A supplier to integrators who equip car plants needs an autonomous tote carrier: a driverless floor robot that takes two Euro containers, 600 x 400 x 280 mm, from store to line among walking people. Carrying them by hand takes a worker off the line. Integrators will bolt their own modules on some robots, so the deck must match modules they already own.

The floors are dry and indoors, at 5 to 40 °C, with joints, ramps and occasional drips. Either container may travel full while the other is empty. A worker must be able to stop the robot and read its orders standing. It charges itself between jobs; a flat battery is changed by one person without tools. Battery, fuses and safety sensors must be reached with the module in place.

The maker is a sheet-metal and assembly shop. Tools must pay back within two years, and final assembly has two fitters with hand tools and a hoist.

| Target | Value |
|---|---|
| Yearly volume | 1,200 |
| Works cost | 12,000 euros |
| Load on the deck, module included | 250 kg |
| Deck | 300 mm high, four M10 threads on 290 x 466 mm |
| Mass with empty containers | at most 150 kg |
| Width, height | at most 950, 1,200 mm |
| Turn on the spot | within a 1,400 mm circle |
| Speed, acceleration | 2 m/s, 1 m/s² |
| Protective stop from 2 m/s, level floor, friction 0.35 | within 2.6 m, response included |
| Slope | 5% |
| Sill, laden | 20 mm |
| Floor uneven under the wheels | 4 mm |
| Run time, mixed duty | 13 h at 48 V |
| Protection | IP21 |
| Safety | ISO 3691-4, stop functions PL d |

# The design

**What the load asks**

1. I size for 383 kg: 250 kg on top of the whole 133 kg robot, although the brief counts the module within the 250. Accelerating takes 383 N, the slope 383 x 9.81 x 0.05 = 188 N, and rolling at 1.5% about 56 N: 627 N together. One full container beside an empty one is the harder case for grip.

**Footprint and steering**

2. The containers stand crosswise, one behind the other, in a frame 610 x 816 mm. Side by side lengthwise, frame and guard rail would be 816 + 2 x 105 = 1,026 mm wide, over the limit. The chosen rail is 820 wide.

3. Two driven wheels stand on an axle at mid-length and steer by their speed difference. The rail's corners then sweep a circle of 1,260 mm. With a steered front wheel and a fixed axle 300 mm behind the middle, the nose would sweep at least 2 x (530 + 300) = 1,660 mm.

**Grip that grows with the load**

4. Drive wheels pressed down by constant springs lose. A stop at 1 m/s² needs 383/0.35 = 1,094 N on them, but the empty robot weighs 1,305 N. Only 21 kg would stay on the castors, and the mass limit leaves little room for ballast.

5. Instead, each side has a bogie that joins a drive wheel and a front castor, pivoted 170 mm ahead of the axle. A rear arm, hinged on the bogie 82 mm behind the axle, carries the rear castor and a rubber spring under the chassis. Going forward, the drive wheel gets 92/262 = 0.35 of the pivot's load and (93/256) x (344/262) = 0.48 of the spring's.

   With rear castors fixed to the chassis, under a tenth of a load in the rear container would reach the drive wheels: (137/508) x 0.35. Here it is 0.46. Eighteen steel plates behind the axle add about 10.6 kg.

6. Laden, I estimate 45% of the weight on the drive wheels, so a stop needs friction of 1/(0.45 x 9.81) = 0.23, or about 0.25 as the weight shifts forward. The worst case, reversing with only the rear container full, is about 34%, or 0.30.

7. Bogie and rear arm are 10 mm S235 plates: laser-cut and welded, they need no tools. Pins are 20 mm C45 in lined bronze bushes. The spring is 18 mm high when laden and 20 free: 2 x 330 = 660 N. The bogie swings from -4 to +6 degrees; rubber buffers soften the ends before steel horns meet the floor plate.

**Wheel drive**

| Per wheel | Needed | Given |
|---|---|---|
| Slope, steady | 244/2 x 0.1 = 12 N·m | 22 rated |
| Slope and acceleration | 627/2 x 0.1 = 31 N·m | 52 peak; gearbox 60 |
| Speed at 2 m/s | 191 x 16 = 3,056 rpm | 3,100 |
| Bearing, a whole side's weight | 1.88 kN | 4 kN |

8. A frameless 48 V motor in a turned aluminium housing drives a bought 16:1 planetary gearbox. The brake holds 1.2 x 16/0.1 x 2 = 384 N, twice the slope's pull. A much stronger one would tip a robot laden only in front.

**A battery between the drives**

9. The drives reach to 46 mm from the robot's middle, so a flat pack 200 mm wide would have to lie in the electronics bay. I stand it on edge in a tunnel 79 mm wide, entered from the rear through a flared mouth. The tunnel's walls form the chassis's keel.

10. The chassis is mostly 4 mm S235, laser-cut, with tenons that locate the plates for welding. This sheet holds one diameter of M4 thread, so most small parts need no nuts. Four turned posts bring the M10 threads to the deck. A cast frame would need patterns and much machining.

**Seeing all round**

11. Two safety scanners hang at opposite corners, their plane about 200 mm above the floor. The covers leave a waist open from about 178 to 213 mm, so that each scanner sees past the core. Ahead, the field needs 2.0 m to stop, 0.3 to respond and 0.25 for what projects in front of the scanner: 2.55 m of the 2.85 m set. Two depth cameras in the nose and eight short-range sensors watch what lies outside that plane.

**Covers, carrier and cost**

12. Covers are moulded PC-ABS, mostly 3 mm thick, with draft and screw seats moulded in. Formed sheet would need trimming and added brackets on 1,200 robots. Side panels and hatches fit either side after a half turn, so one mould for each makes 2,400 a year. The keypad's corner is the plain corner, drilled. PP guards stand 8 mm proud to take knocks.

13. Not every robot gets the tote frame, so it is sawn, cut and bent steel, welded without tools of its own. Its mast puts the stop button 800 mm above the floor and a tablet above that.

**Power and leads**

14. Power parts fill the right bay, data and safety parts the left. The 24 V converter loses about 12 W; at 2.2 K/W into the chassis floor it reaches 66 °C in 40 °C air. The motor and encoder leads to the motor controller are clamped on the drive and tied again over the bogie's pivot, so that swinging doesn't pull their plugs.

**Making**

- Chassis, bogies, rear arms: laser-cut, some plates bent, welded, painted.
- Tail weights: sawn from steel bar, welded to the chassis.
- Bosses, pins, shafts, hubs, housings: turned.
- Covers, guards, lenses, drip tray, tablet tray: moulded.
- Deck plate and lids: laser-cut aluminium, rebated, anodised.
- Bought: castors, tyres, gearboxes, motors, brakes, encoders, battery, scanners, cameras, controllers, stop box, tablet.

**Assembly and service**

1. Weld and paint the chassis; fit the buffers.
2. Build each bogie with its drive and castors, lift it in, pin it, and bolt on the wheel.
3. Lower the bays' electronics through the top frame; fit computer and motor controller from the front, then cameras, leads and scanners.
4. Fit corners, gaskets and deck plate, then the carrier, its wiring and the lids.
5. Fit drip tray, panels, battery and lower covers.

The rear cover has two knobs and the battery bar two thumb screws. Three fuses' nuts are reached through a deck lid once the drip tray is drawn out sideways; the two charging fuses lie behind the front cover. Corners and scanners come off from below and outside.

**Check against the brief**

- Volume: the processes suit it, but final assembly isn't shown: two fitters at some 1,700 h a year each have 2 x 1,700/1,200 = 2.8 h per robot. Its hours must be worked out, and more built beforehand if they are over.
- Cost: not costed, nor is the tools' payback within two years; both must be worked out from quotes before release. Shared moulds, the drilled corner, bought castors and the tool-free carrier serve it.
- Load of 250 kg: to be tested on the welded chassis; the gearboxes' bearings hold the weight at rest by the sum above.
- Deck: met, 300 mm, M10 on 290 x 466.
- Mass: met by estimate, 133 kg; to be weighed. The larger battery called for below comes on top, and must stay within the 17 kg left.
- Width and height: met, 820 and about 1,055 mm.
- Turning circle: met, 1,260 mm.
- Speed: met on the level at 48 V, 3,056 of 3,100 rpm.
- Acceleration: not shown near top speed, where the level takes (383 + 56)/2 x 0.1 = 22 N·m, all that is rated, and the slope 31 up to its cap of 1.5 m/s. The motor's torque there at the battery's lowest voltage must be worked out, then tested on both; if it falls short, the motor needs a faster winding.
- Stop: 2.3 m by calculation; to be tested.
- Slope: met for driving and holding. Reversing down it with only the rear container full, grip allows 0.35 x 0.34 x 9.81 - 0.49 = 0.7 m/s², so the safety controller caps reverse speed at 1 m/s everywhere. Forward and laden, about 0.35/0.25 - 0.49 = 0.9 m/s² remains, and the brakes alone give only 384/383 - 0.49 = 0.51 m/s², so the computer caps speed at 1.5 m/s on the ramps marked in its map. As a slower robot gets shorter fields, those up to the caps are set for 0.51 m/s²: 1/1.02 + 0.15 + 0.25 = 1.4 m astern at 1 m/s, and 2.25/1.02 + 0.23 + 0.25 = 2.7 m ahead at 1.5 m/s. On an unmarked ramp the brakes alone would overrun the field from 2 m/s, so each site's map must be checked before the robot runs there. The computer isn't built to PL d either, and a fault in it could lift the cap on a marked ramp: the stop would then need 4/1.02 + 0.3 + 0.25 = 4.5 m. Before release, the safety controller must hold this cap itself, which takes a signal to PL d that the robot is on a ramp; without one, it must cap forward speed at 1.5 m/s throughout every site with ramps, and 2 m/s would be missed there. Stops on the slope are to be tested.
- Sill: missed from rest. The front castors, at an estimated 59 kg each, need about 1,250 N of push against 1,040 N peak, and grip at 0.35 passes only 0.35 x 0.45 x 383 x 9.81 = 592 N. So the drive program must take every sill in the map at 0.5 m/s, and after a halt against one back off 200 mm for a fresh run, which takes 0.5²/2 = 0.125 m at 1 m/s². Crossing at 0.5 m/s is to be tested before release; if the test fails, the front castors need larger wheels, which take room under the deck.
- Uneven floor: to be tested; I expect the lighter drive wheel to keep about 80 kg when laden.
- Run time: missed when the electronics draw all they can. 48 x 36/13 = 133 W on average, while the electronics alone can draw 118 W, and their converter loses 12 W more, which leaves 3 W for driving. Before release, the battery needs more capacity, to be sized from the draw measured over the mixed duty; it costs weight and money, and must still fit the tunnel and be light enough for one person to change.
- IP21, ISO 3691-4 and PL d: to be tested; scanners, encoders and safety controller are bought to PL d. Missed for the speed cap on ramps, as long as the computer alone holds it. The standard's lying test body is 200 mm thick, so a scanning plane at about 200 mm may miss it: plane and waist must come lower.
- Battery change without tools: met by layout, with two knobs, two thumb screws and 12 kg to lift.
- Charging itself: two pads under the tunnel take 35 A; the station isn't in the model yet, and docking is to be tested.
- Stopping and reading while standing: met, at 800 and about 980 mm; other modules must bring their own stop button.
- 5 to 40 °C: shown for the converter alone, 66 of 100 °C; the heat of closed bays and motors must be worked out.
- Access with the module on: met by layout for the tote frame, with the front container lifted off to reach the fuses. Other modules must leave the right deck lid free, and those that integrators already own may not: missed for these. Before release, it must be proved that the three fuses below the drip tray can be changed under them from the side, through the tray's opening; if a spanner can't turn every nut there, the fuses have to move. The power board's own fuses aren't drawn yet; they must sit within reach of the side wall's openings.

Other trade-offs: the stop button stands 34 mm ahead of the rail, so a head-on touch can press it; before release its box must move back until the button is behind the rail's line. The tablet overhangs the front container, which is lifted 120 mm and drawn out sideways. With only that container full, a stop by the brakes alone could lift the tail of a plain chassis by about a degree: it pitches chassis and load forward about the bogies' pivots with some 197 x 1.8 x 0.28 = 99 N·m, and their own weight holds them with only 197 x 9.81 x 0.048 = 93 N·m. Two steel bars welded to the keel's tail, 6.3 kg in all and 442 mm behind the pivots, add 27 N·m. These are estimates, so braking tests must prove before release that the tail stays down. The larger battery, the lower scanning plane and waist, the stop box's new place, any move of the fuses and the safety controller's own cap for ramps are not in the model yet.

design.py (build123d, millimetres) builds the pieces and their assembly, and ends with product, the parts list, where each made piece names the folder of its shop programs. Its other words: bodies: what moves as one, the first standing still; joins: how the copies of a body hold; joints: a tree, each at 0 in the pose drawn; stops: copies that meet at the end of a range; couples: gears, screws, belts and cables; followers: pushed along until they touch; rolls: how it runs on the floor; springs: their two ends; order: each copy with the way it comes from, and how far; show: about six seconds of the product at work; along: threaded on before the wire is fixed; carries: the load of its use; yearly: how many are made in a year; spec: the ratings, loads, sizes and flows of such a product; drives: what moves each axis; tools: tool points with their payload; harnesses: wires and cables with their ends, holds and runs, cut to length. Part 1 of 5:

FILE: design.py
"""The nose points to -y."""
import functools
import math

from build123d import *


# Body
LENGTH, WIDTH, HEIGHT = 800, 580, 300
GUARD_PROUD, CORNER_R, CORNER_ARM = 8, 60, 108
HALF_X, HALF_Y = WIDTH / 2 - GUARD_PROUD, LENGTH / 2 - GUARD_PROUD
CORNER_X, CORNER_Y = HALF_X - CORNER_R, HALF_Y - CORNER_R
SEAM_X, SEAM_Y, SEAM = CORNER_X - CORNER_ARM, CORNER_Y - CORNER_ARM, 0.8
PLATE_T, PLATE_PROUD, PLATE_BEVEL = 5, 1, 1.5
EDGE_BREAK = 0.5  # of cut edges that a hand meets
BAND_LOW, SHELF, SOFFIT, GUARD_LOW, PLATE_LOW = 124.5, 177.5, 213, 272, HEIGHT - PLATE_T
WALL, DRAFT, GATE_W = 3, 1, 10  # of the covers
THIN_WALL, RIB_T, ROOT_R, LEAST_DRAFT = 2.5, 1.8, 1.5, 0.5
SHUT_OFF = 4  # the lean of edges along which a mould's halves meet; the upper panels are drawn off so far below the level
CORE_X, CORE_Y, CORE_TOP, CORE_CUT = 200, 303, SOFFIT - 1, 68
WING_X = 162  # beyond it the wall behind a scanner belongs to the hatch, so that each cover draws off past the scanner
CORE_NOSE = [(95, CORE_Y), (66, 350)]
SIDE_FACE, SIDE_FLAT = 271, 208
END_FACE, END_LEAN = 369, 11
HATCH_LOW, HATCH_FOOT, HATCH_TOP, HATCH_RETURN = 35, 176, 202, 250
HUMP_X, HUMP_Y, HUMP_RAMP = 228, 92, 16
CHIN_LOW, CHIN_BACK, CHIN_KNEE, CHIN_SLANT, CHIN_TAPER = 42, 340, (88, 78), 28, 15
NOSE_BACK, NOSE_LEAN, SILL_FRONT, SILL_Z, SILL_HALF, SILL_LEAN = 346, 10, 388, 49, 61, 36
TAIL_BACK, BAND_LIP = 380, 2
CAMERA_AT, CAMERA_YAW, CAMERA_PITCH, CAMERA_ROLL = (66, -366, 115), 28.5, 17, 9
CAMERA_L, CAMERA_W, CAMERA_HOLES, CAMERA_SET = 90, 25, 45, 3.5
POD_SIDE, POD_TOP, CAMERA_WINDOW, CAMERA_RIM = 16.5, 56, (86, 17), 2
SCOOP_LOW, SCOOP_DEEP, SCOOP_END = 252, 16, -14
LAMP_ALONG, LAMP_Z, LAMP_W, LAMP_H, LAMP_R, LENS_T, LENS_PROUD, LENS_BEVEL = -69, 239, 42, 22, 5, 7.5, 1.5, 1
LAMP_BOARD, LAMP_BOARD_FACE, BOARD_T, LENS_PLAY = (48, 44), 38, 1.6, 0.25
LAMP_HOLES, SENSOR_AT = [(-17, 17), (9, -17)], (0, 17)
SENSOR_W, SENSOR_FACE, SENSOR_EDGE, SENSOR_TILT = 11, 5, (12.5, 15), 55  # the lower edge of its face, and its aim below the level
LAMP_PLUGS = {"J1": (17.5, 6), "J2": (-17.5, 3), "J3": (17.5, -7)}
CORNER_SOFFIT, CORNER_FLANGE, CORNER_SCREWS = -32, 16, [(-98, 26), (28, 28), (26, -98)]
CORNER_POST, CORNER_TABS, CORNER_SPIGOT = CORNER_SCREWS[1:2], CORNER_SCREWS[::2], (8, 1.5)
CORNER_BOSS_D, CORNER_HOLE, CORNER_WELL = 11, 5, 9
CORNER_SEAT = GUARD_LOW - THIN_WALL  # the screws end 0.5 under the top plate
SIDE_SCREW_Y, END_SCREW_X, EAR_T, WHEEL_ARCH = 118, 120, 4, (224, 74)
LEG_W, LEG_LOW, EAR_LOW, SIDE_RIBS = 22, 182, 185, (-150, -50, 50, 150)
COVER_SCREW_X, HATCH_SCREW_Y, WAIST_SCREW_Z, HATCH_WELL = 105, 150, 194, 15
SIDE_STRIP, END_STRIP, STRIP_W = (236, 320), (358, 130), 12  # place and length
BATTERY_NOTCH, REAR_STRIP = (46, 247), (80, 50)  # half width and top; place across and length
HOOD_BACK = WALL - CORE_NOSE[1][1]  # where the walls of that notch end
KEYPAD_Z, KEYPAD_H, KEYPAD_ARC, KEYPAD_HOLE = 226, 20, 70, 14
DECK_X, DECK_Y, POST_D, POST_SPIGOT = 145, 233, 22, 18
LID_AT, LID_SIZE, LID_CHAMFER, LID_SCREW = (133, -148), (56, 136), 16, 58
LID_HOLE, LID_WELL = (-3, -24), ((110, 156), (-200, -100))  # the well is the top frame's opening under a lid
GASKET_T, GASKET_SEAT, GASKET_ROOM, LID_GASKET = 2, 1.4, 0.5, (-4, 3.5)  # foam, drawn free and squeezed by 30%; its edges from the lid's
INSERT_D, INSERT_L = 5, 8  # heat-set M4

# Chassis
SHEET, BEND_R, THIN = 4, 4, 3  # the sheet takes one diameter of M4 thread
CUT_PLAY = 0.35  # where a piece is welded or glued into a hole, and one of the two is cut by laser
TENON, TENON_PLAY, TENON_RELIEF = 16, 0.25, 0.5  # the plates locate each other by tenons in slots
KEEL_TENONS, BULK_TENONS, ROOF_TENONS, FLOOR_TENONS, WALL_TENONS = (-270, -110, 70, 290), (130, 215), (-10, 218), (-80, 40, 170), (-130, 130)
REAR_BULK_TENON, RIB_TENON, POST_PILOT = 128, 152, (12, 3)
FLARE_L, FLARE_ANGLE, FLARE_Z = 20, 20, (56, 124)  # the mouth of the battery's tunnel is 7 wider on every side
KEEL_X, KEEL_FRONT, KEEL_REAR, KEEL_TOE = 39.5, -335, 334, 56
KEEL_OUT = KEEL_X + SHEET
TUNNEL_Z, TUNNEL_HALF, ROOF_Z, ROOF_Y = 34, 45, 241, (-130, 322)
FLOOR_TOP, FRAME_Z, FRAME_NOSE, FRAME_FLANK = SHELF - WALL - 1.5, PLATE_LOW - SHEET, 360, 262
FLOOR_Z = FLOOR_TOP - SHEET
BULK_Y, SIDE_X = 218, 169  # the side walls stand over the outer pivot cheeks
TAB_X, TAB_Y, TAB_TOP = (96, 128), CORE_Y - WALL - EAR_T, 211
BAY_X = (46, 165)  # openings in the top frame, through which the electrics go straight down
OUTRIGGER_WINDOW = [(183, 138, 4), (253, 204, 6), (253, 252, 6), (183, 252, 6)]  # a driver passes it to the screws of corner and scanner
BULK_OUT = BULK_Y + SHEET
FRONT_GROMMETS, REAR_GROMMETS, GROMMET_D = [(-118, 243), (112, 243), (84, 270), (-114, 204)], [(72, 265), (106, 265)], 20
SERVICE_X, SERVICE_Z, SOCKET_HOLE = (64, 92), 196, 16.5
DRIVE_GROMMETS, DRIVE_GROMMET_D = [(62, -118), (80, -118)], 10
CABLE_BAR_Y, CABLE_BAR_Z, CABLE_BAR_END, CABLE_BAR_W = -178, 131, 90, 22
PANEL_Y, PANEL_SOCKETS = -80, [(118, 275), (148, 275)]
LATCH_X, LATCH_Z, LATCH_T = 58, 150, 8
TAIL_WEIGHT_T, TAIL_WEIGHT_Y, TAIL_WEIGHT_Z = 35, (224, 320), (42, 162)  # outside the keel, where the rear castor still swings round
EDGE_GUARD_Y, EDGE_GUARD_L, CABLE_SILL = (-88, 161, 283), 76, ROOF_Z + 6
ROOF_TIES = [(x, y) for x in (-15, 15) for y in (-70, 85)] + [(0, 262), (0, 284), (0, 306), (0, 159), (0, -50), (0, 26), (0, 62), (0, -100), (0, 112)]
FLOOR_TIES, WALL_TIES = [(78, -46), (122, -70), (102, -46)], [(-85, 232), (-85, 252), (67, 252), (67, 232), (-185, 210), (-185, 228)]

# Running gear
WHEEL_D, WHEEL_W, TRACK = 200, 38, 403
AXLE_Z, WHEEL_X = WHEEL_D / 2, (TRACK - WHEEL_W) / 2
RIM_D, RIM_BORE, WEB_T, PILOT_D, WHEEL_PCD, WHEEL_BOLTS = 176, 160, 8, 32, 50, 8
RIM_PRESS, RIM_SHOULDER = 0.2, (179, 2)  # the tyre's steel band is pressed on as far as the shoulder
CASTOR_X, CASTOR_Y, CASTOR_D, CASTOR_W, CASTOR_H, TRAIL = 188, 300, 125, 34, 141, 38
CASTOR_PLATE, CASTOR_HOLES, FORK_GAP = (100, 84), (80, 60), 40
FOOT_GUARD_Z, FOOT_GUARD_NOSE = (30, 76), 42
# The body rests on the two bogie pivots and on a rubber spring on each rear arm. That arm is hinged on its bogie, so pivot and spring both load the drive wheel.
PIVOT_Y, PIVOT_Z, BOGIE_SWING = -170, 100, (-4, 6)  # it swings for a 20 mm sill under any wheel
DRIVE_BAY = (142, 39, 8)  # the floor's cut-out over the gearbox: inner edge, half length, height in the side wall
ARM_X, ARM_T, ARM_NOSE, PAD_T, PAD_TAIL = 156, 10, 250, 12, 85
PIN_D, PIN_PLAY, PIN_X, BOSS_D, BUSH_D, BUSH_L, BUSH_FLANGE = 20, 0.04, (42.5, 180), 35, 23, 15, 1.5
CHEEK_T, END_PLAY, BOSS_L = 5, 0.5, 116
BOSS_X = KEEL_OUT + CHEEK_T + END_PLAY + BUSH_FLANGE
CHEEK_X = BOSS_X + BOSS_L + BUSH_FLANGE + END_PLAY
KEEPER_X, KEEPER_BITE, KEEPER_SLOT, KEEPER_HOLES = CHEEK_X + CHEEK_T, 3, 3.4, [(20, -12), (20, 12)]
BUFFER_Y, BUFFER_D, BUFFER_H, BUFFER_SQUEEZE = (-250, 95), 25, 12, 2
STOP_Y = ((-232, -214), (60, 78))  # where the arm's two horns meet the floor once a buffer is squeezed
TAIL_Y, TAIL_Z = 170, (55, 115)  # of the arm
HINGE_Y, HINGE_Z, HINGE_EYE_R, REAR_SWING = 82, 110, 18, (-18, 11)  # the rear arm's hinge on the bogie
HINGE_BOSS_D, HINGE_BOSS_L, HINGE_BOLT_D, SLEEVE_BORE, HINGE_WASHER_T = 30, 54, 10, 11, 2.5
HINGE_BOSS_X, REAR_ARM_X, SLEEVE_L = ARM_X + ARM_T - HINGE_BOSS_L, ARM_X + ARM_T + BUSH_FLANGE + END_PLAY, HINGE_BOSS_L + 2 * (BUSH_FLANGE + END_PLAY)
SPRING_X, SPRING_Y, SPRING_D, SPRING_H, SPRING_STUD = 156, 245, 40, 20, 8  # under the rear deck post
REAR_PAD_TOP, REAR_PAD_Y, RIB_Y = CASTOR_H + ARM_T, 224, 210
TONGUE_X, TONGUE_W, TONGUE_TIP, TONGUE_PLAY, TONGUE_TRAVEL = 145, 16, 207, 1.5, (7, 10)  # its play to each side, and its travel down and up
WEIGHTS, WEIGHT_T, WEIGHT_Y, WEIGHT_Z, WEIGHT_HOLES = 9, 10, (104, 195), (40, 127), [(120, 85), (154, 85)]
WEIGHT_BEVEL = (15, 30)  # room for the rear castor to swing round

# Drive, with stations along the axle from the robot's middle
RATIO, LEAD_ANGLE = 16, 22.5
FLANGE_D, FLANGE_T, FLANGE_PCD, FLANGE_BOLTS, SPIGOT_D, SPIGOT_L = 122, 6, 110, 8, 80, 3
GEAR_FLANGE_T, GEAR_D, GEAR_END, OUTPUT_D, OUTPUT_X = 12, 94, 208, 63, 196
MOTOR_D, MOTOR_X, MOTOR_WALL_X, LEAD_X, LEAD_THREAD, LEAD_D = 100, 108, 142, 117, 12, 7
STATOR_D, STATOR_BORE, STACK_X, STACK_L, WINDING_L, ROTOR_BORE, AIR_GAP = 85, 63, 117.5, 18, 5.5, 51, 0.6
SHIELD_X, SHIELD_SPIGOT, SHIELD_PCD = 99, 2, 92.5
BEARING_BORE, BEARING_D, BEARING_W, BEARING_LIP = 12, 28, 8, 23  # 6001-2RS
PRELOAD_H = 1.5  # the wave spring, 3 high when free, takes up the tolerances along the rotor
BEARING_X = (MOTOR_X + SHIELD_SPIGOT - BEARING_W, MOTOR_WALL_X)
BRAKE_D, BRAKE_L, BRAKE_PCD, BRAKE_SINK = 76, 32, 66, 4
CUP_D, CUP_BORE, CUP_L, CUP_T, CUP_PILOT = 84, 79, 40, 5, 24  # the brake's cover
CUP_X, BRAKE_LEAD_X, BRAKE_LEAD_HOLE = SHIELD_X + SHIELD_SPIGOT, 71, 7.5
ENCODER_X, ENCODER_L, ENCODER_FLAT, SET_SCREW_Z = CUP_X - CUP_L, 12, (3.5, 7), 9  # the flat: its distance from the axis, and its length
READER_D, READER_L, READER_HOLES, READER_LEADS = 40, 15, [(0, -26), (0, 26)], (24, 5, 8)
LEAD_CLAMP_AT, LEAD_CLAMP_H, SIGNAL_LEAD_D = (36, 0), 12, 5
SHAFT_X, SHAFT_END, SHAFT_D, ENCODER_BORE = ENCODER_X - ENCODER_L, 174, 10, 8
KEY_X, KEY_W, KEY_L, KEY_DEEP = (92, 164), 3, 10, 1.8  # DIN 6885 A

# Electrics
BATTERY_SIZE, BATTERY_REAR, GLIDE_T = (75, 545, 200), KEEL_REAR - 4, 0.5
BATTERY_PAD, TABLET_PAD = (60, 20, 6), (20, 20, 20)  # foam, drawn free; both are squeezed by about 30%
SEAT_Z, STUD_X, STUD_Y, CHARGE_STUD, DOCK_Y, DOCK_SCREWS = 240, 15, -190, (22, 187), -178, [(-24, 218), (24, 218)]
DOCK_NOSE, DOCK_SIGNALS, LUG_T, FUSE_T, LINK_T, STUD_L = BULK_OUT + 10, (0, -206), 1.2, 1.2, 2, 11
CONTACTOR_X, CONTACTOR_Y, CONTACTOR_D, CONTACTOR_STUD, CONTACTOR_FOOT = -106, (-138, -184), 42, 12, 27
LINK_PITCH = CONTACTOR_Y[0] - CONTACTOR_Y[1]
FUSE_PITCH, FUSE_W, SOCKET_FUSE_ANGLE = 30, 12, 20  # ISO 8820-5, SF 30
STUD_COVER_Y, STUD_COVER_Z, STUD_COVER_T, SPOUT_L = (-205, -95), (255.5, 265), 2.5, 14
STUD_COVER_PEG, STUD_COVER_SCREWS = (-142.5, 260), [(-190, 284), (-110, 284)]
CHARGE_Y, CHARGE_T, CHARGE_PAD, CHARGE_SCREWS = -181, 5, (15, 110, 50), (59, 78, 98)  # the last screw clamps the cable lug straight on the brass
INSULATOR_T, INSULATOR_HALF, INSULATOR_SCREWS = 4, 87, [(0, -19), (0, 19)]
SERVO_SIZE, SERVO_Z, SERVO_SCREWS = (176, 100, 32), 114, (56, 84)
COMPUTER_SIZE, COMPUTER_Z, COMPUTER_SCREWS = (116, 88, 55), 244, (128, 56)
ROUTER_AT, ROUTER_SIZE, ROUTER_FEET = (110, 150), (100, 80, 28), 92
SAFETY_AT, SAFETY_SIZE, RAIL_L, RAIL_H, RAIL_SCREWS = (95, 25), (96, 90, 45), 102, 7.5, 70  # EN 60715 rail, 35 x 7.5
POWER_AT, POWER_BOARD, POWER_HOLES, STANDOFF_H = (-106, 80), (116, 180), [(-30, -56), (52, -84), (52, 0), (-40, 84), (40, 84)], 13
POWER_PLUGS = {"J1": (30, -78), "J2": (24, -4), "J3": (-38, -70), "J4": (31, 68), "J5": (46, 20), "J6": (46, 44), "J7": (46, 68),
               "J8": (-42, 21), "J9": (-42, 68), "J10": (14, 80), "J11": (-49, 66)}
CONVERTER_AT, CONVERTER_SIZE, CONVERTER_HOLES, CONVERTER_ROWS = (-30, -13), (36.8, 57.9, 12.7), (26.2, 47.2), 50.8  # DOSA quarter brick, under the board
CONVERTER_PINS = [(2, -1, 1), (0, -1, 1), (-2, -1, 1), (-2, 1, 1.5), (-1, 1, 1), (0, 1, 1), (1, 1, 1), (2, 1, 1.5)]  # steps of 3.81, row, diameter
CARRIER_WEB_Y, CARRIER_SCREWS, SPEAKER_Z, SPEAKER_HOLES = -328, [(-22, -290), (22, -290)], 88, 42
CARRIER_FOOT, WING_W, WING_EDGE = (66, -280), 54, 7  # the foot's width and tail; each wing's width, and its edge past the camera's middle
SCANNER_X, SCANNER_Y, SCANNER_TOP, SCANNER_H, SCANNER_R, HOOD_R, HOOD_ROOM, WELL_RIM_D = 205, 315, 257, 79, 50, 40, 86, 94
HANGER_W, HANGER_L, HANGER_EAR, HANGER_Y, SCANNER_HOLES = 72, 60, 40, -20, (36, 36)
HANGER_HOLES, HANGER_WASHER_T = (136, 36), 0.8  # so far apart that a driver passes the scanner and the castor from below

# Carrier
FRAME_W, FRAME_L, FRAME_H, FRAME_LEG, FRAME_T = 610, 816, 75, 30, 4
BEARER_W, BEARER_H, BEARER_T, BEARER_L, BEARER_ACCESS = 50, 25, 3, 600, 17.5
BEARER_Y = DECK_Y + 10  # clear of the deck's lids
CONDUIT_D, CLIP_X, CLIP_RISE = 16.4, 262, 13
FRAME_LOW, MIDDLE_BAR_L, MIDDLE_BAR_W = HEIGHT + BEARER_H, FRAME_W - 2 * FRAME_LEG, 50
DIVIDER_H, DIVIDER_TENONS = 30, (-200, 0, 200)
RAIL_HALF_X, RAIL_HALF_Y, RAIL_R, RAIL_LOW, FLAT_W, FLAT_T = 410, 530, 100, 399, 40, 6
STAY_W, STAY_T, STAY_RISE = 35, 8, 36
STAY_Z, STAY_RUN = FRAME_LOW + FRAME_H - 1, RAIL_HALF_X - FLAT_T - FRAME_W / 2
MAST_X, MAST_W, MAST_T, MAST_R, MAST_L = 256, 50, 4, 6, 565
MAST_Y = -(FRAME_L + MAST_W) / 2
BOX_Z, BOX_W, BOX_H, BOX_DEEP, BOX_LID, BOX_PLATE_T = 776, 80, 112, 46, 20, 5
BOX_BOLTS, BOX_FEET, BOX_SCREWS = (82, -70), (60, 70), (68, 100)
BOX_THREAD, BOX_SINK = 12, 4  # of the lid's screws
STOP_V, RESET_V, GLAND_AT, CHARGER_W = 24, -18, (16, 22), 29
TABLET_AT, TABLET_TILT, TABLET_ROLL, HOLDER_SIZE, TABLET_SIZE = (MAST_X, -312, 976), 42, 6, (130, 219, 27), (118, 210, 10)
HOLDER_R, HOLDER_POST_D, POST_SET, HOLDER_RIBS = 10, 12, 4, (92, 48)  # the ribs' pitch along the sides and the ends
POUCH_ROOT, POUCH_TIP, POUCH_DEEP, POUCH_R = ((-60, -12), (-104, -52)), ((-36, -19), (-101, -78)), 28, 5  # under the lower left corner
HOLDER_SCREWS, BEZEL_OPENING = (134, 148), (108, 200)
HOLDER_NOTCH, TABLET_PORT = 24, -42  # in the lower edge: the notch in the middle, and the place of the USB-C socket
TABLET_KEYS, KEY_NOTCH = [(18, 10), (-6, 22)], (-23, 29)  # place and length of the power and volume keys
BALL_Z, BALL_D, BALL_RISE, BALL_HOLES, BALL_ASIDE = 844, 25, 30, 36, 8  # the arm lies aside, clear of the pouch
TOTE_L, TOTE_W, TOTE_H, TOTE_INSIDE, TOTE_T = 596, 396, 280, (544, 364), 2.5
TOTE_RIBS, TOTE_END_RIBS, TOTE_BANDS = (81, 113, 226, 258), (75, 150), (0, 18, 45, 65)

SIDES = (1, -1)
CUT = Mode.SUBTRACT
X, Y, Z = Vector(1, 0, 0), Vector(0, 1, 0), Vector(0, 0, 1)
PITCH = {3: 0.5, 4: 0.7, 5: 0.8, 6: 1, 8: 1.25, 10: 1.5, 12: 1.5, 16: 1.5, 22: 1.5}


# Features that many pieces share

def sin(degrees):
    return math.sin(math.radians(degrees))


def cos(degrees):
    return math.cos(math.radians(degrees))


def tan(degrees):
    return math.tan(math.radians(degrees))


def at(point, z_dir=Z, x_dir=None):
    """A place whose own z points along z_dir."""
    z_dir = Vector(z_dir).normalized()
    x_dir = Vector(x_dir) if x_dir else Y if abs(z_dir.X) > 0.9 else X
    return Location(Plane(point, x_dir - z_dir * x_dir.dot(z_dir), z_dir))


def grid(du, dv, u=0, v=0):
    return [(u + a * du / 2, v + b * dv / 2) for a in SIDES for b in SIDES]


def circle_of(pcd, count, start=0):
    return [(pcd / 2 * cos(start + 360 * k / count), pcd / 2 * sin(start + 360 * k / count)) for k in range(count)]


def span(size, middle=0):
    return middle - size / 2, middle + size / 2


def both_sides(half):
    """An outline from its right half."""
    return half + [(-c[0], *c[1:]) for c in reversed(half)]


def outline(corners, plane=Plane.XY):
    """A sketch through corners (u, v), or (u, v, radius) where they are rounded."""
    with BuildSketch(plane) as sketch:
        twice_area = sum(a[0] * b[1] - a[1] * b[0] for a, b in zip(corners, corners[1:] + corners[:1]))
        Polygon(*[c[:2] for c in (corners if twice_area > 0 else corners[::-1])], align=None)
        for u, v, radius in (c for c in corners if len(c) > 2 and c[2]):
            fillet(sketch.vertices().sort_by_distance((u, v, 0))[0], radius)
    return sketch.sketch


def slab(corners, levels, plane=Plane.XY, mode=Mode.ADD):
    """An outline extruded between two levels over its plane."""
    extrude(outline(corners, plane.offset(min(levels))), max(levels) - min(levels), dir=plane.z_dir, mode=mode)


def blocks(points, size, levels, radius=0, plane=Plane.XY, mode=Mode.ADD):
    with BuildSketch(plane.offset(min(levels))) as sketch:
        with Locations(*points):
            RectangleRounded(*size, radius) if radius else Rectangle(*size)
    extrude(sketch.sketch, max(levels) - min(levels), dir=plane.z_dir, mode=mode)


def block(us, vs, levels, radius=0, plane=Plane.XY, mode=Mode.ADD):
    blocks([(sum(us) / 2, sum(vs) / 2)], (abs(us[1] - us[0]), abs(vs[1] - vs[0])), levels, radius, plane, mode)


def pins(points, d, levels, plane=Plane.XY, mode=Mode.ADD):
    with Locations(*[plane.location * Pos(u, v, sum(levels) / 2) for u, v in points]):
        Cylinder(d / 2, abs(levels[1] - levels[0]), mode=mode)


def holes(points, d, levels, plane=Plane.XY):
    pins(points, d, levels, plane, CUT)


def disc(d, levels, bore=0):
    pins([(0, 0)], d, levels)
    if bore:
        holes([(0, 0)], bore, levels)


def slot(point, size, levels, turn=0, plane=Plane.XY, mode=CUT):
    with BuildSketch(plane.offset(min(levels))) as sketch:
        with Locations(point):
            SlotOverall(*size, rotation=turn)
    extrude(sketch.sketch, max(levels) - min(levels), dir=plane.z_dir, mode=mode)


def countersinks(points, size, top, deep):
    """Seats for ISO 10642 heads."""
    with Locations(*[(u, v, top) for u, v in points]):
        CounterSinkHole((size + 0.5) / 2, 1.12 * size, deep, 90)


def turned(profile, mode=Mode.ADD):
    """A profile of (diameter, z) revolved about z."""
    revolve(outline([(c[0] / 2, *c[1:]) for c in profile], Plane.XZ), Axis.Z, mode=mode)


def facets(faces, grow=0, mirrored=None):
    """The convex body behind planes (point, outward normal), each moved out by grow; mirrored repeats them across x or y."""
    flip = lambda v: tuple(-c if axis == mirrored else c for c, axis in zip(v, "xyz"))
    faces = faces + [(flip(p), flip(n)) for p, n in faces if flip(n) != tuple(n)]
    with BuildPart() as body:
        Box(2 * LENGTH, 2 * LENGTH, 2 * LENGTH)
        for point, normal in faces:
            split(bisect_by=Plane(point, z_dir=normal).offset(grow), keep=Keep.BOTTOM)
    return body.part


def drafted(normal, pull):
    """The normal of a face along a mould's pull, leaned by the draft."""
    return tuple(Vector(normal).normalized() + pull * sin(DRAFT))


def tapered_slab(corners, levels, root, pull):
    """An outline between two heights that close in by the draft, from a root along the pull."""
    with BuildPart() as body:
        slab(corners, (levels[0] - 1, levels[1] + 1))
        for z, way in zip(levels, (-Z, Z)):
            split(bisect_by=Plane(pull * root + Z * z, z_dir=drafted(way, pull)), keep=Keep.BOTTOM)
    add(body.part)


def drafted_slab(corners, root, tip, plane=Plane.XY, draft=DRAFT, mode=Mode.ADD):
    """An outline at the level root that closes in by the draft toward the level tip."""
    way = math.copysign(1, tip - root)
    with BuildPart() as body:
        extrude(outline([(c[0], way * c[1], *c[2:]) for c in corners]), abs(tip - root), taper=draft)
    add(plane.location * at((0, 0, root), Z * way) * body.part, mode=mode)


def oblong(us, vs, radius=0):
    return [(u, v, radius) for u, v in ((us[0], vs[0]), (us[1], vs[0]), (us[1], vs[1]), (us[0], vs[1]))]


def cones(points, d, root, tip, plane=Plane.XY, draft=LEAST_DRAFT, mode=Mode.ADD):
    """Moulded bosses or cored holes, d across at the level root."""
    with Locations(*[plane.location * at((u, v, root), Z * (tip - root)) for u, v in points]):
        Cone(d / 2, d / 2 - abs(tip - root) * tan(draft), abs(tip - root), align=(Align.CENTER, Align.CENTER, Align.MIN), mode=mode)


def creases(body, hollow):
    """The edges at which faces meet at more than 40 degrees: the hollow ones, or the ridges."""
    normals = {}
    for face in body.faces():
        for edge in face.edges():
            normals.setdefault(edge, []).append(face.normal_at(edge @ 0.5))
    return [edge for edge, n in normals.items() if n[0].get_angle(n[-1]) > 40 and body.solid().is_inside(edge @ 0.5 + (n[0] - n[-1]) / 5) == hollow]


def round_long_creases(body):
    fillet([edge for edge in creases(body, True) if edge.length > 20], ROOT_R)


def blended(outside, room, wanted=lambda edge: True):
    """The two solids that a shell lies between, with the inside corners of its wall rounded."""
    skins = []
    for body, hollow, in_wall in ((outside, True, lambda p: not room.solid().is_inside(p)), (room, False, outside.solid().is_inside)):
        with BuildPart() as skin:
            add(body)
            fillet([edge for edge in creases(skin.part, hollow) if in_wall(edge @ 0.5) and wanted(edge)], ROOT_R)
        skins.append(skin.part)
    return skins


def inset(path, by):
    """An open path of corners, moved to its left."""
    lefts = [Z.cross(Vector(b[:2]) - Vector(a[:2])).normalized() for a, b in zip(path, path[1:])]
    moves = [(a + b) * (by / (1 + a.dot(b))) for a, b in zip(lefts[:1] + lefts, lefts + lefts[-1:])]
    return [(c[0] + m.X, c[1] + m.Y) for c, m in zip(path, moves)]


# Covers

def camera_plane(side):
    """The cheek that a camera looks through: its y runs up along the window. The two views cross."""
    normal = Vector(-side * sin(CAMERA_YAW) * cos(CAMERA_PITCH), -cos(CAMERA_YAW) * cos(CAMERA_PITCH), sin(CAMERA_PITCH))
    level = Z.cross(normal).normalized()
    across = level * cos(CAMERA_ROLL) - normal.cross(level) * side * sin(CAMERA_ROLL)
    return Plane((side * CAMERA_AT[0], *CAMERA_AT[1:]), across, normal)


def end_recess(wall, nose):
    """The hollow in the middle of an end cover. In the nose, two camera pods and a sill stand in it."""
    flank = ((SEAM_X - 2, -HALF_Y, 0), (1, 1, 0))
    if not nose:
        return facets([flank, ((0, -TAIL_BACK, 0), (0, 1, 0))], wall, "x")
    lip = ((0, -SILL_FRONT, 0), (0, -1, 0))
    with BuildPart() as recess:
        add(facets([flank, ((0, -NOSE_BACK, SHELF), (0, cos(NOSE_LEAN), -sin(NOSE_LEAN)))], wall, "x"))
        add(facets([lip, ((0, -SILL_FRONT, SILL_Z), (0, -cos(SILL_LEAN), sin(SILL_LEAN))), ((SILL_HALF, -SILL_FRONT, 0), (1, -1, 0))], -wall, "x"), mode=CUT)
        for side in SIDES:
            cheek = camera_plane(side)
            out = cheek.x_dir * side
            add(facets([lip, (cheek.origin, cheek.z_dir), (cheek.origin + out * POD_SIDE, out + cheek.z_dir * 0.3),
                        (cheek.origin + cheek.y_dir * POD_TOP, cheek.y_dir + cheek.z_dir * 0.6)], -wall), mode=CUT)
            if not wall:
                fillet(min(creases(recess.part, False), key=lambda edge: (edge.center() - cheek.origin).length), ROOT_R)
    return recess.part


COVER_BACK, NOSE_RIM = -SEAM_Y - SEAM, (CORE_TOP - 1 - SHELF) * tan(NOSE_LEAN) - NOSE_BACK


def end_waist(wall):
    """The wall of the waist, seen from above."""
    back, lean = COVER_BACK + wall, tan(SHUT_OFF)
    return inset([(-CORE_X - wall * lean, back), ((CORE_Y + COVER_BACK) * lean - CORE_X, -CORE_Y), *[(-u, -v) for u, v in both_sides(CORE_NOSE)], (CORE_X - CORE_CUT, -CORE_Y),
                  (CORE_X - (CORE_Y - CORE_CUT + COVER_BACK) * lean, CORE_CUT - CORE_Y), (CORE_X + wall * lean, back)], wall)


def band_lip(side):
    """The edge of the lip that stiffens the band's flank inside; it widens toward the corner."""
    return (side * (HALF_X - WALL - BAND_LIP), COVER_BACK, 0), (-side, tan(SHUT_OFF), 0)


def end_body(wall, nose):
    """A lower end cover as one solid; with a wall, the room inside it."""
    x, y, back, lean = HALF_X - wall, wall - HALF_Y, COVER_BACK + wall, sin(DRAFT)
    knee = (CHIN_KNEE[0], -HALF_Y, CHIN_KNEE[1])
    chin = [((0, -HALF_Y, CHIN_LOW), drafted(-Z, -Y))] + [(knee, drafted((cos(angle), 0, -sin(angle)), -Y)) for angle in (CHIN_SLANT, CHIN_TAPER)]
    with BuildPart() as body:
        tapered_slab(both_sides([(x - (back - y) * lean, y, CORNER_R - wall), (x, back)]), (CHIN_LOW if wall else BAND_LOW, SHELF - wall), SEAM_Y, -Y)
        if wall:
            split(bisect_by=Plane((0, y, BAND_LOW + (back - y) * lean - 1), z_dir=(0, tan(SHUT_OFF), 1)))
            add([facets([band_lip(side), ((0, -SEAM_Y, BAND_LOW + RIB_T), drafted(Z, Y))]) for side in SIDES], mode=CUT)
        tapered_slab(end_waist(wall), (SHELF - 4 * WALL, CORE_TOP + wall), SEAM_Y, -Y)
        add(facets([((0, -HALF_Y, 0), (0, -1, 0)), ((0, 2 * wall - CHIN_BACK, 0), (0, 1, 0)), ((0, 0, BAND_LOW + 10), (0, 0, 1)), *chin], -wall, "x"))
        add(end_recess(wall, nose), mode=CUT)
    return body.part


def end_skins(nose):
    by_pod = lambda edge: nose and SILL_Z - 2 < edge.center().Z < BAND_LOW
    return blended(end_body(0, nose), end_body(WALL, nose), lambda edge: edge.length > (CAMERA_L if by_pod(edge) else 1))


def end_shell(nose):
    outside, room = end_skins(nose)
    add(outside)
    add(room, mode=CUT)
    add(facets([((WING_X, -CORE_Y, 0), drafted(-X, Y)), ((0, -SEAM_Y, SHELF + 0.2), drafted(-Z, Y))]), mode=CUT)
    holes([(SCANNER_X, -SCANNER_Y)], HOOD_ROOM, (FLOOR_Z, SHELF + 1))
    holes([(s * COVER_SCREW_X, WAIST_SCREW_Z) for s in SIDES], 5, (CORE_Y - 5, CORE_Y + 1), Plane.XZ)


def make_front_cover():
    with BuildPart() as cover:
        end_shell(nose=True)
        fillet([edge for edge in creases(cover.part, True) if edge.length > 40 and edge.center().Z < BAND_LOW], ROOT_R)
        block(span(GATE_W), (NOSE_RIM, NOSE_RIM + THIN_WALL), (CORE_TOP - 2.5, CORE_TOP))  # the gate's land
        for side in SIDES:
            for depth, grow in ((-1, 0.2), (5, -0.4)):
                with BuildSketch(Plane(Pos(0, depth, 0) * camera_plane(side).location)):
                    SlotOverall(CAMERA_WINDOW[0] + grow, CAMERA_WINDOW[1] + grow, rotation=90)
            loft(ruled=True, mode=CUT)
            for depth, grow in ((0, 2 * CAMERA_RIM + 1.6), (-4, 2 * CAMERA_RIM + 2.4)):  # the rim's seat
                with BuildSketch(Plane(Pos(0, depth, 0) * camera_plane(side).location)):
                    SlotOverall(CAMERA_WINDOW[0] + grow, CAMERA_WINDOW[1] + grow, rotation=90)
            loft(ruled=True, mode=CUT)
    return cover.part


def make_rear_cover():
    face = -CORE_NOSE[1][1]
    with BuildPart() as cover:
        end_shell(nose=False)
        block(span(2 * BATTERY_NOTCH[0] - 2), (face, face + WALL), (CORE_TOP - 4, BATTERY_NOTCH[1] - 1))  # a tongue shuts the notch of the panel above
    return cover.part


def make_camera_rim():
    with BuildPart() as rim:
        slot((0, 0), [size + 2 * CAMERA_RIM for size in CAMERA_WINDOW], (0, 1), 90, mode=Mode.ADD)
        slot((0, 0), CAMERA_WINDOW, (0, 1), 90)
    return rim.part


def make_well_rim():
    """The black ring round the well that a scanner's optics stand in."""
    return make_ring(WELL_RIM_D, HOOD_ROOM, (0, 1))


def side_face(flat, wall):
    """The recessed flank between two corners, seen from above."""
    return inset([(HALF_X, -SEAM_Y), (SIDE_FACE, -flat), (SIDE_FACE, flat), (HALF_X, SEAM_Y)], wall)


HATCH_EDGE = (SIDE_FACE, 0, BAND_LOW), (tan(2 * SHUT_OFF), 0, -1)  # the band's lower edge falls away to the inside


def hatch_waist(wall):
    """The wall of the waist, with its hump round the drive wheel, seen from above."""
    half = [(HUMP_X, HUMP_Y), (CORE_X, HUMP_Y + HUMP_RAMP), (CORE_X, SEAM_Y + 2 * wall)]
    return inset([(x, -y) for x, y in reversed(half)] + half, wall)


def hatch_body(wall):
    root, end = CORE_X - WALL, SEAM_Y + 2 * wall
    inside = [(root - wall, end), (root - wall, -end)]
    taper = (HATCH_TOP - 2 - HATCH_FOOT) / (SHELF - HATCH_LOW)
    with BuildPart() as body:
        tapered_slab(side_face(HATCH_TOP, wall) + inside, (HATCH_LOW, SHELF - wall), root, X)
        add(facets([HATCH_EDGE], wall / 3), mode=Mode.INTERSECT)
        tapered_slab(hatch_waist(wall) + inside, (SHELF - 4 * WALL, CORE_TOP + wall), root, X)
        add(facets([((SIDE_FACE, 0, 0), (1, 0, 0)), ((HATCH_RETURN - 2 * wall, 0, 0), (-1, 0, 0)), ((SIDE_FACE, 0, HATCH_LOW), (tan(SHUT_OFF), 0, -1)),
                    ((0, 0, BAND_LOW + 10), (0, 0, 1)), ((SIDE_FACE, HATCH_FOOT, HATCH_LOW), (0.6, 1, -taper))], -wall, "y"))
    return body.part


HATCH_SCREWS, HATCH_SEAT = [(y, WAIST_SCREW_Z) for y in span(2 * HATCH_SCREW_Y)], SIDE_X + SHEET
WING_TIP, WING_KNEE = WING_X + 1.5, CORE_CUT - CORE_Y
HATCH_WING = [(CORE_X, 2 - SEAM_Y), (CORE_X, WING_KNEE), *[(WING_TIP, WING_KNEE + WING_TIP - CORE_X + back) for back in (0, WALL / cos(45))],
              (CORE_X - WALL, WING_KNEE + WALL / cos(45) - WALL, ROOT_R), (CORE_X - WALL, 2 - SEAM_Y)]


def hatch_wells():
    """They take the screws' heads down to the side wall."""
    with BuildPart() as wells:
        cones(HATCH_SCREWS, HATCH_WELL, CORE_X, HATCH_SEAT + WALL, Plane.YZ, SHUT_OFF)
        fillet(wells.edges().group_by(Axis.X)[0], ROOT_R)
        cones(HATCH_SCREWS, 5.5, HATCH_SEAT + WALL, HATCH_SEAT, Plane.YZ, SHUT_OFF)
    return wells.part


def make_side_hatch():
    inner, (outside, room) = CORE_X - WALL, blended(hatch_body(0), hatch_body(WALL))
    with BuildPart() as hatch:
        add(outside)
        add(room, mode=CUT)
        for side in SIDES:
            split(bisect_by=Plane((inner, side * SEAM_Y, 0), z_dir=drafted(Y * side, X)), keep=Keep.BOTTOM)
        cones(HATCH_SCREWS, HATCH_WELL + 2 * THIN_WALL, CORE_X, HATCH_SEAT, Plane.YZ, SHUT_OFF)
        fillet(hatch.edges().filter_by(GeomType.CIRCLE).filter_by_position(Axis.X, inner - 0.1, inner + 0.1), ROOT_R)
        add(hatch_wells(), mode=CUT)
        tapered_slab(HATCH_WING, (SHELF + 1, CORE_TOP), WING_TIP, X)
    return hatch.part


SIDE_SCREWS = [(y, WAIST_SCREW_Z) for y in span(2 * SIDE_SCREW_Y)]


def strip_window(us, vs):
    """A light strip's window in a soffit; a slide forms it from below."""
    with BuildPart() as window:
        drafted_slab(oblong((us[0] - 0.6, us[1] + 0.6), (vs[0] - 0.6, vs[1] + 0.6), 0.8), SOFFIT, SOFFIT + WALL, draft=SHUT_OFF + DRAFT)
    return window.part


SIDE_WINDOW = span(STRIP_W, SIDE_STRIP[0]), span(SIDE_STRIP[1])
END_WINDOW = span(END_STRIP[1]), span(STRIP_W, -END_STRIP[0])
REAR_WINDOWS = [(span(REAR_STRIP[1], x), END_WINDOW[1]) for x in span(2 * REAR_STRIP[0])]


def make_side_panel():
    """It draws off sideways under the loaded carrier, and opens the bay with its terminal cover and fuses, or its safety controller."""
    foot, edge, top, inner, lip = SIDE_X + SHEET, CORE_X - WALL, PLATE_LOW - SEAM, SIDE_FACE - WALL, FRAME_FLANK + SEAM
    end, fall = SEAM_Y - (HALF_X - edge) * tan(LEAST_DRAFT), (inner - lip) * tan(SHUT_OFF + DRAFT)
    with BuildPart() as room:
        slab(side_face(SIDE_FLAT, WALL) + [(SIDE_X, SEAM_Y + 9), (SIDE_X, -SEAM_Y - 9)], (SOFFIT + WALL, HEIGHT))
        fillet(room.edges().group_by(Axis.Z)[0].filter_by(lambda e: e.center().X > lip), ROOT_R)
    with BuildPart() as panel:
        slab(side_face(SIDE_FLAT, 0) + [(edge, end), (edge, -end)], (SOFFIT, top))
        add(room.part, mode=CUT)
        # A push goes through a lip and four ribs into the top frame's edge
        section = [(lip, top), (inner + 1, top), (inner + 1, top - 8), (inner, top - 8), (inner, top - 2 - fall, ROOT_R), (lip, top - 2)]
        with BuildPart():
            slab(section, span(2 * SIDE_FLAT), Plane.XZ)
            slab([(lip, 20 - SIDE_FLAT), (SIDE_FACE, 10 - SIDE_FLAT), (SIDE_FACE, SIDE_FLAT - 10), (lip, SIDE_FLAT - 20)], (SOFFIT, HEIGHT), mode=Mode.INTERSECT)
        for y in SIDE_RIBS:
            drafted_slab(oblong(span(RIB_T, y), (SOFFIT + 1, FRAME_Z - SEAM)), inner + 0.5, inner - 12, Plane.YZ, LEAST_DRAFT)
        slab([(SIDE_X, -WHEEL_ARCH[1] / 2 - 2), *[(WHEEL_ARCH[0], y, 4) for y in span(WHEEL_ARCH[1])], (SIDE_X, WHEEL_ARCH[1] / 2 + 2)], (SOFFIT, SOFFIT + WALL), mode=CUT)
        for y in span(2 * SIDE_SCREW_Y):  # legs for its screws, behind the hatch
            near, far = span(LEG_W, y)
            slab([(foot, near), (CORE_X, near - 4), (CORE_X, far + 4), (foot, far)], (SOFFIT, SOFFIT + WALL))
            with BuildPart():
                drafted_slab(oblong((near, far), (LEG_LOW - 1, SOFFIT + 1)), foot, edge, Plane.YZ)
                drafted_slab(oblong(span(LEG_W - 4, y), (LEG_LOW - 9, SOFFIT + 9)), edge, foot + WALL, Plane.YZ, mode=CUT)
                slab([(foot, LEG_LOW), (foot + WALL, LEG_LOW - WALL * tan(SHUT_OFF - DRAFT)), (edge - WALL, SOFFIT), (foot, SOFFIT)], span(LENGTH), Plane.XZ, Mode.INTERSECT)
        cones(SIDE_SCREWS, 5.5, foot + WALL, foot, Plane.YZ, SHUT_OFF + DRAFT, CUT)
        add(strip_window(*SIDE_WINDOW), mode=CUT)
    return panel.part


def end_notch(wall):
    return facets([((SEAM_X - 1, -HALF_Y, 0), (1, 1, 0)), ((0, -END_FACE, PLATE_LOW), (0, cos(END_LEAN), -sin(END_LEAN)))], wall, "x")


def end_panel_shell():
    back, top, lip = WALL - CORE_Y, PLATE_LOW - SEAM, -FRAME_NOSE - SEAM
    side = SEAM_X - (HALF_Y + back) * tan(LEAST_DRAFT)
    with BuildPart(mode=Mode.PRIVATE) as room:
        block(span(WIDTH), (WALL - HALF_Y, 0), (SOFFIT + WALL, HEIGHT))
        add(end_notch(WALL), mode=CUT)
        fillet(room.edges().group_by(Axis.Z)[0].filter_by(lambda e: e.center().Y < lip), ROOT_R)
    slab(both_sides([(SEAM_X, -HALF_Y), (side, back), (90, back), (64, KEEL_FRONT - WALL)]), (SOFFIT, top))
    add(room.part, mode=CUT)
    inner = lambda z: WALL / cos(END_LEAN) - END_FACE + (z - PLATE_LOW) * tan(END_LEAN)
    root = top - 2 - (lip - inner(top - WALL)) * tan(SHUT_OFF + DRAFT)
    with BuildPart(mode=Mode.PRIVATE) as ledge:  # a push goes into the top frame's edge
        slab([(lip, top), (inner(top) - 1, top), (inner(top - 8), top - 8), (inner(root), root, ROOT_R), (lip, top - 2)], span(2 * SEAM_X), Plane.YZ)
        slab(both_sides([(84, -END_FACE), (76, lip)]), (SOFFIT, HEIGHT), mode=Mode.INTERSECT)
    add(ledge.part)
    add(end_notch(0), mode=CUT)
    ear = [(TAB_X[0], EAR_LOW), (TAB_X[1], EAR_LOW), (TAB_X[1], TAB_TOP), (side, TAB_TOP), (side, SOFFIT + WALL), (TAB_X[0], SOFFIT + WALL)]
    for s in SIDES:  # each ear has a sunk screw of its own, beside the hole that the lower cover's screw passes
        drafted_slab([(s * x, z) for x, z in ear], TAB_Y + EAR_T, TAB_Y, Plane.XZ, SHUT_OFF + DRAFT)
        cones([(s * x, WAIST_SCREW_Z) for x in (COVER_SCREW_X, END_SCREW_X)], 5.7, TAB_Y, TAB_Y + EAR_T, Plane.XZ, SHUT_OFF + DRAFT, CUT)
        add(ear_seat(s), mode=CUT)


def ear_seat(side):
    """For the head of an ISO 10642 M4 screw."""
    with BuildPart() as seat:
        cones([(side * END_SCREW_X, WAIST_SCREW_Z)], 2.24 * 4, TAB_Y + EAR_T, TAB_Y + 1, Plane.XZ, 45)
    return seat.part


def make_end_panel():
    with BuildPart() as panel:
        end_panel_shell()
        round_long_creases(panel.part)
        add(strip_window(*END_WINDOW), mode=CUT)
    return panel.part


def battery_way(wall):
    """The notch in the rear panel, which widens outward by the draft."""
    half, top = BATTERY_NOTCH[0] + wall, BATTERY_NOTCH[1] + wall
    with BuildPart() as way:
        slab(both_sides([(half + (HALF_Y + KEEL_FRONT) * tan(LEAST_DRAFT), -HALF_Y), (half, KEEL_FRONT)]), (SOFFIT, top))
        fillet(way.edges().group_by(Axis.Z)[-1].filter_by(Axis.X, reverse=True), ROOT_R + wall)
    return way.part

def make_rear_panel():
    """It stays on the robot while the battery passes through its notch."""
    with BuildPart() as hood:
        add(battery_way(WALL))
        split(bisect_by=Plane.XZ.offset(-HOOD_BACK))
        add(end_notch(0), mode=CUT)
    with BuildPart() as panel:
        end_panel_shell()
        add(hood.part)
        add(battery_way(0), mode=CUT)
        slab(both_sides([(BATTERY_NOTCH[0] + 1, HOOD_BACK), (BATTERY_NOTCH[0] + WALL, KEEL_FRONT)]), (SOFFIT, SOFFIT + WALL), mode=CUT)
        round_long_creases(panel.part)
        add([strip_window(*window) for window in REAR_WINDOWS], mode=CUT)
    return panel.part


# A corner is drawn about the centre of its arc; its outer faces look to +x and +y.
LAMP_PLANES = [Plane((LAMP_ALONG, 0, LAMP_Z), -X, Y), Plane((0, LAMP_ALONG, LAMP_Z), Y, X)]
DIAGONAL = Plane((0, 0, 0), (-1, 1, 0), (1, 1, 0))
ARMS = [(X, Y), (Y, X)]  # the way out through each arm's face, and the way along it to the arc


def round_the_corner(section, arm):
    """A section of (radius, z) run along both arms and round the arc."""
    with BuildPart() as run:
        revolve(outline(section, Plane.XZ), Axis.Z, 90)
        slab(section, (0, arm), Plane.XZ)
        slab(section, (-arm, 0), Plane.YZ)
    return run.part


def corner_face(z):
    return CORNER_R - (GUARD_LOW - z) * tan(LEAST_DRAFT)


def scoop_end(along):
    return along * SCOOP_END + Z * GUARD_LOW, along - Z * tan(SHUT_OFF)


def scoop(out, along, wall):
    """The slope over a lamp, along which the proximity sensor looks down."""
    end = (along * (SCOOP_END + THIN_WALL) + Z * GUARD_LOW, drafted(along, Z)) if wall else scoop_end(along)
    inward = -(out * (GUARD_LOW - SCOOP_LOW) + Z * SCOOP_DEEP).normalized()
    return facets([(out * corner_face(SCOOP_LOW) + Z * SCOOP_LOW + inward * wall, inward), end])


def corner_body(arm):
    with BuildPart() as body:
        add(round_the_corner([(0, SOFFIT), (corner_face(SOFFIT), SOFFIT), (CORNER_R, GUARD_LOW), (0, GUARD_LOW)], arm))
        block((-arm, 0), (-arm, 0), (SOFFIT, SOFFIT + THIN_WALL))
        for out, along in ARMS:
            add(scoop(out, along, 0), mode=CUT)
    return body.part


def screw_wells():
    with BuildPart() as wells:
        cones(CORNER_SCREWS, CORNER_WELL, SOFFIT, CORNER_SEAT)
        pins(CORNER_SCREWS, CORNER_HOLE, (CORNER_SEAT, GUARD_LOW + CORNER_SPIGOT[1]))
    return wells.part


@functools.cache
def corner_shell():
    """A cup that the guard closes. In each arm an inner slide forms the room under the scoop, the lamp's window and its bosses."""
    arm, floor = CORNER_ARM - SEAM, SOFFIT + WALL
    with BuildPart() as room:
        add(round_the_corner([(0, SOFFIT + THIN_WALL), (corner_face(floor) - WALL, floor, ROOT_R), (CORNER_R - THIN_WALL, GUARD_LOW), (0, GUARD_LOW)], arm + 5))
        for out, along in ARMS:
            add(scoop(out, along, WALL), mode=CUT)
        tab = [(-arm - 6, CORNER_FLANGE + 2), (17 - arm, CORNER_FLANGE + 2, 5), (22 - arm, CORNER_R), (-arm - 6, CORNER_R)]
        for corners in (tab, [(c[1], c[0], *c[2:]) for c in tab]):  # two tabs and a post take the screws that go up into the top frame
            slab(corners, (CORNER_SEAT, GUARD_LOW), mode=CUT)
    with BuildPart() as shell:
        add(corner_body(arm))
        add(room.part, mode=CUT)
        block((-2 * arm, CORNER_SOFFIT), (-2 * arm, CORNER_SOFFIT), (SOFFIT, floor), 8, mode=CUT)
        cones(CORNER_POST, CORNER_WELL + 4, SOFFIT, GUARD_LOW)
        cones(CORNER_SCREWS, CORNER_SPIGOT[0], GUARD_LOW, GUARD_LOW + CORNER_SPIGOT[1])
        add(screw_wells(), mode=CUT)
        for lamp in LAMP_PLANES:
            cones(LAMP_HOLES, 6.4, CORNER_R - 1, LAMP_BOARD_FACE, lamp)
            cones(LAMP_HOLES, 2.4, LAMP_BOARD_FACE, LAMP_BOARD_FACE + 10, lamp, mode=CUT)
            block(span(LAMP_W), span(LAMP_H), (CORNER_R - 5, CORNER_R + 1), LAMP_R, lamp, CUT)
            block(span(SENSOR_W + 1), (SENSOR_AT[1] + SENSOR_EDGE[0] - 0.5, GUARD_LOW - LAMP_Z), (0, CORNER_R), plane=lamp, mode=CUT)  # the sensor's way out under the guard
        for out, along in ARMS:
            add(scoop(out, along, 0), mode=CUT)
            split(bisect_by=Plane(out * CORNER_R - along * arm, z_dir=along + out * tan(LEAST_DRAFT)))
    return shell.part


def make_corner_cover():
    with BuildPart() as cover:
        add(corner_shell())
    return cover.part


def make_scanner_corner():
    middle, length = SCANNER_X - CORNER_X, 100
    with BuildPart() as cover:
        add(corner_shell())
        slot((middle - length / 2 * cos(45),) * 2, (length + HOOD_ROOM, HOOD_ROOM), (SOFFIT, SOFFIT + WALL), 45)
    return cover.part


def make_keypad_corner():
    with BuildPart() as cover:
        add(corner_shell())
        holes([(0, KEYPAD_Z)], KEYPAD_HOLE, (CORNER_R - 8, CORNER_R + 1), DIAGONAL)
    return cover.part


GUARD_R, GUARD_TOP, GUARD_LEDGE, GUARD_BEVEL = CORNER_R + GUARD_PROUD, PLATE_LOW + 2, PLATE_LOW - SEAM, (10, 6)
GUARD_LEAN = (GUARD_TOP - GUARD_LOW) * tan(DRAFT)


def guard_run(section, wall):
    """A section run round the corner between the guard's bevelled ends."""
    arm = CORNER_ARM - SEAM
    add(round_the_corner(section, arm))
    add(facets([(out * (CORNER_R + WALL) - along * arm + Z * GUARD_LOW, drafted(normal, Z))
                for out, along in ARMS for normal in (-along, out * GUARD_BEVEL[0] - along * GUARD_BEVEL[1])], -wall), mode=Mode.INTERSECT)


def guard_cores():
    """What is hollowed from below: the rim, so that it gives at a knock, and the bosses."""
    outer, roof = GUARD_R - WALL, GUARD_LEDGE - 1.5
    with BuildPart() as cores:
        guard_run([(CORNER_R, GUARD_LOW), (outer, GUARD_LOW), (outer - GUARD_LEAN, roof, ROOT_R), (CORNER_R + GUARD_LEAN, roof - 1, ROOT_R)], WALL)
        add(facets([(along * (2 * WALL + SEAM - CORNER_ARM) + Z * GUARD_LOW, drafted(-along, Z)) for _, along in ARMS]), mode=Mode.INTERSECT)
        cones(CORNER_SCREWS, CORNER_HOLE + 0.4, GUARD_LOW, FRAME_Z)
        for points, play in ((CORNER_POST, 0.4), (CORNER_TABS, 1.6)):  # the middle spigot locates it; the far ones only keep it from turning
            cones(points, CORNER_SPIGOT[0] + play, GUARD_LOW, GUARD_LOW + CORNER_SPIGOT[1] + 0.4)
    return cores.part


def make_corner_guard():
    rebate, floor, inner = CORNER_R + PLATE_PROUD + 0.5, GUARD_LOW + WALL, CORNER_R - THIN_WALL
    with BuildPart() as guard:
        guard_run([(0, GUARD_LOW), (GUARD_R, GUARD_LOW), (GUARD_R - GUARD_LEAN, GUARD_TOP, 4), (rebate + 0.1, GUARD_TOP), (rebate, GUARD_LEDGE),
                   (inner + GUARD_LEAN, GUARD_LEDGE, ROOT_R), (inner, floor, ROOT_R), (0, floor)], 0)
        block((-2 * CORNER_ARM, CORNER_FLANGE), (-2 * CORNER_ARM, CORNER_FLANGE), (GUARD_LOW, HEIGHT), 8, mode=CUT)
        cones(CORNER_SCREWS, CORNER_BOSS_D, floor, FRAME_Z)
        cones(CORNER_SCREWS, CORNER_BOSS_D + 3, floor, floor + 2, draft=45)
        add(guard_cores(), mode=CUT)
    return guard.part


def lens_hollow():
    with BuildPart() as hollow:
        drafted_slab(oblong(span(LAMP_W - 2 * THIN_WALL), span(LAMP_H - 2 * THIN_WALL), LAMP_R - THIN_WALL), 0, LENS_T - THIN_WALL)
        fillet(hollow.edges().group_by(Axis.Z)[-1], ROOT_R)
    return hollow.part


def make_lamp_lens():
    with BuildPart() as lens:
        drafted_slab(oblong(span(LAMP_W - LENS_PLAY), span(LAMP_H - LENS_PLAY), LAMP_R), 0, LENS_T)
        chamfer(lens.edges().group_by(Axis.Z)[-1], LENS_BEVEL)
        add(lens_hollow(), mode=CUT)
    return lens.part


def make_lamp_board():
    with BuildPart() as board:
        block(span(LAMP_BOARD[0]), span(LAMP_BOARD[1]), (0, BOARD_T))
        holes(LAMP_HOLES, 3.2, (0, BOARD_T))
    return board.part


def quartered(quarter):
    """An outline from its quarter at +x, +y."""
    return both_sides([(c[0], -c[1], *c[2:]) for c in reversed(quarter)] + quarter)


def lid_plan(play, x=0, y=0, radius=0):
    u, v = LID_SIZE[0] / 2 + play, LID_SIZE[1] / 2 + play
    return [(x + a, y + b, radius) for a, b in quartered([(u, v - LID_CHAMFER), (u - LID_CHAMFER, v)])]


LID_LAND = lid_plan(LID_GASKET[0] - GASKET_ROOM)
PLATE_REBATES = [lid_plan(LID_GASKET[1] + GASKET_ROOM, side * LID_AT[0], LID_AT[1], 5) for side in SIDES]


def make_top_plate(milled=True):
    x, y, notch = HALF_X + PLATE_PROUD, HALF_Y + PLATE_PROUD, HALF_Y - END_FACE
    with BuildPart() as plate:
        slab(quartered([(SIDE_FACE + PLATE_PROUD, SIDE_FLAT), (x, SEAM_Y), (x, y, CORNER_R + PLATE_PROUD), (SEAM_X, y), (SEAM_X - notch, y - notch)]), (0, PLATE_T))
        if milled:
            chamfer(plate.edges().group_by(Axis.Z)[-1], PLATE_BEVEL)
            chamfer(plate.edges().group_by(Axis.Z)[0], EDGE_BREAK)
            for rebate in PLATE_REBATES:
                slab(rebate, (0, GASKET_SEAT), mode=CUT)
        holes(grid(2 * DECK_X, 2 * DECK_Y), POST_SPIGOT + 1, (0, PLATE_T))
        for side in SIDES:
            slab(lid_plan(0.4, side * LID_AT[0], LID_AT[1]), (0, PLATE_T), mode=CUT)
    return plate.part


def make_lid_gasket():
    """It lies on the top frame under the seam, and both the plate and the lid squeeze it."""
    with BuildPart() as gasket:
        slab(lid_plan(LID_GASKET[1], radius=5), (0, GASKET_T))
        slab(lid_plan(LID_GASKET[0], radius=1), (0, GASKET_T), mode=CUT)
    return gasket.part


def make_connector_lid(milled=True):
    with BuildPart() as lid:
        slab(lid_plan(0), (GASKET_SEAT if milled else 0, PLATE_T))
        slab(LID_LAND, (0, PLATE_T))
        countersinks([(0, s * LID_SCREW) for s in SIDES], 4, PLATE_T, PLATE_T)
    return lid.part


def make_cable_lid(milled=True):
    """The wired plug passes its bare hole; the slit grommet goes in last."""
    with BuildPart() as lid:
        add(make_connector_lid(milled))
        holes([LID_HOLE], GROMMET_D, (0, PLATE_T))
    return lid.part


# Chassis: upright plates are drawn flat, with the height over the floor as their y

THROUGH, THROUGH_THIN = (0, SHEET), (0, THIN)
CORNERS = [Pos(x, y) * Rot(0, 0, turn) for x, y, turn in ((-CORNER_X, CORNER_Y, 90), (CORNER_X, CORNER_Y, 0), (CORNER_X, -CORNER_Y, 270), (-CORNER_X, -CORNER_Y, 180))]
SCANNERS = [Pos(SCANNER_X, -SCANNER_Y) * Rot(0, 0, 225), Pos(-SCANNER_X, SCANNER_Y) * Rot(0, 0, 45)]
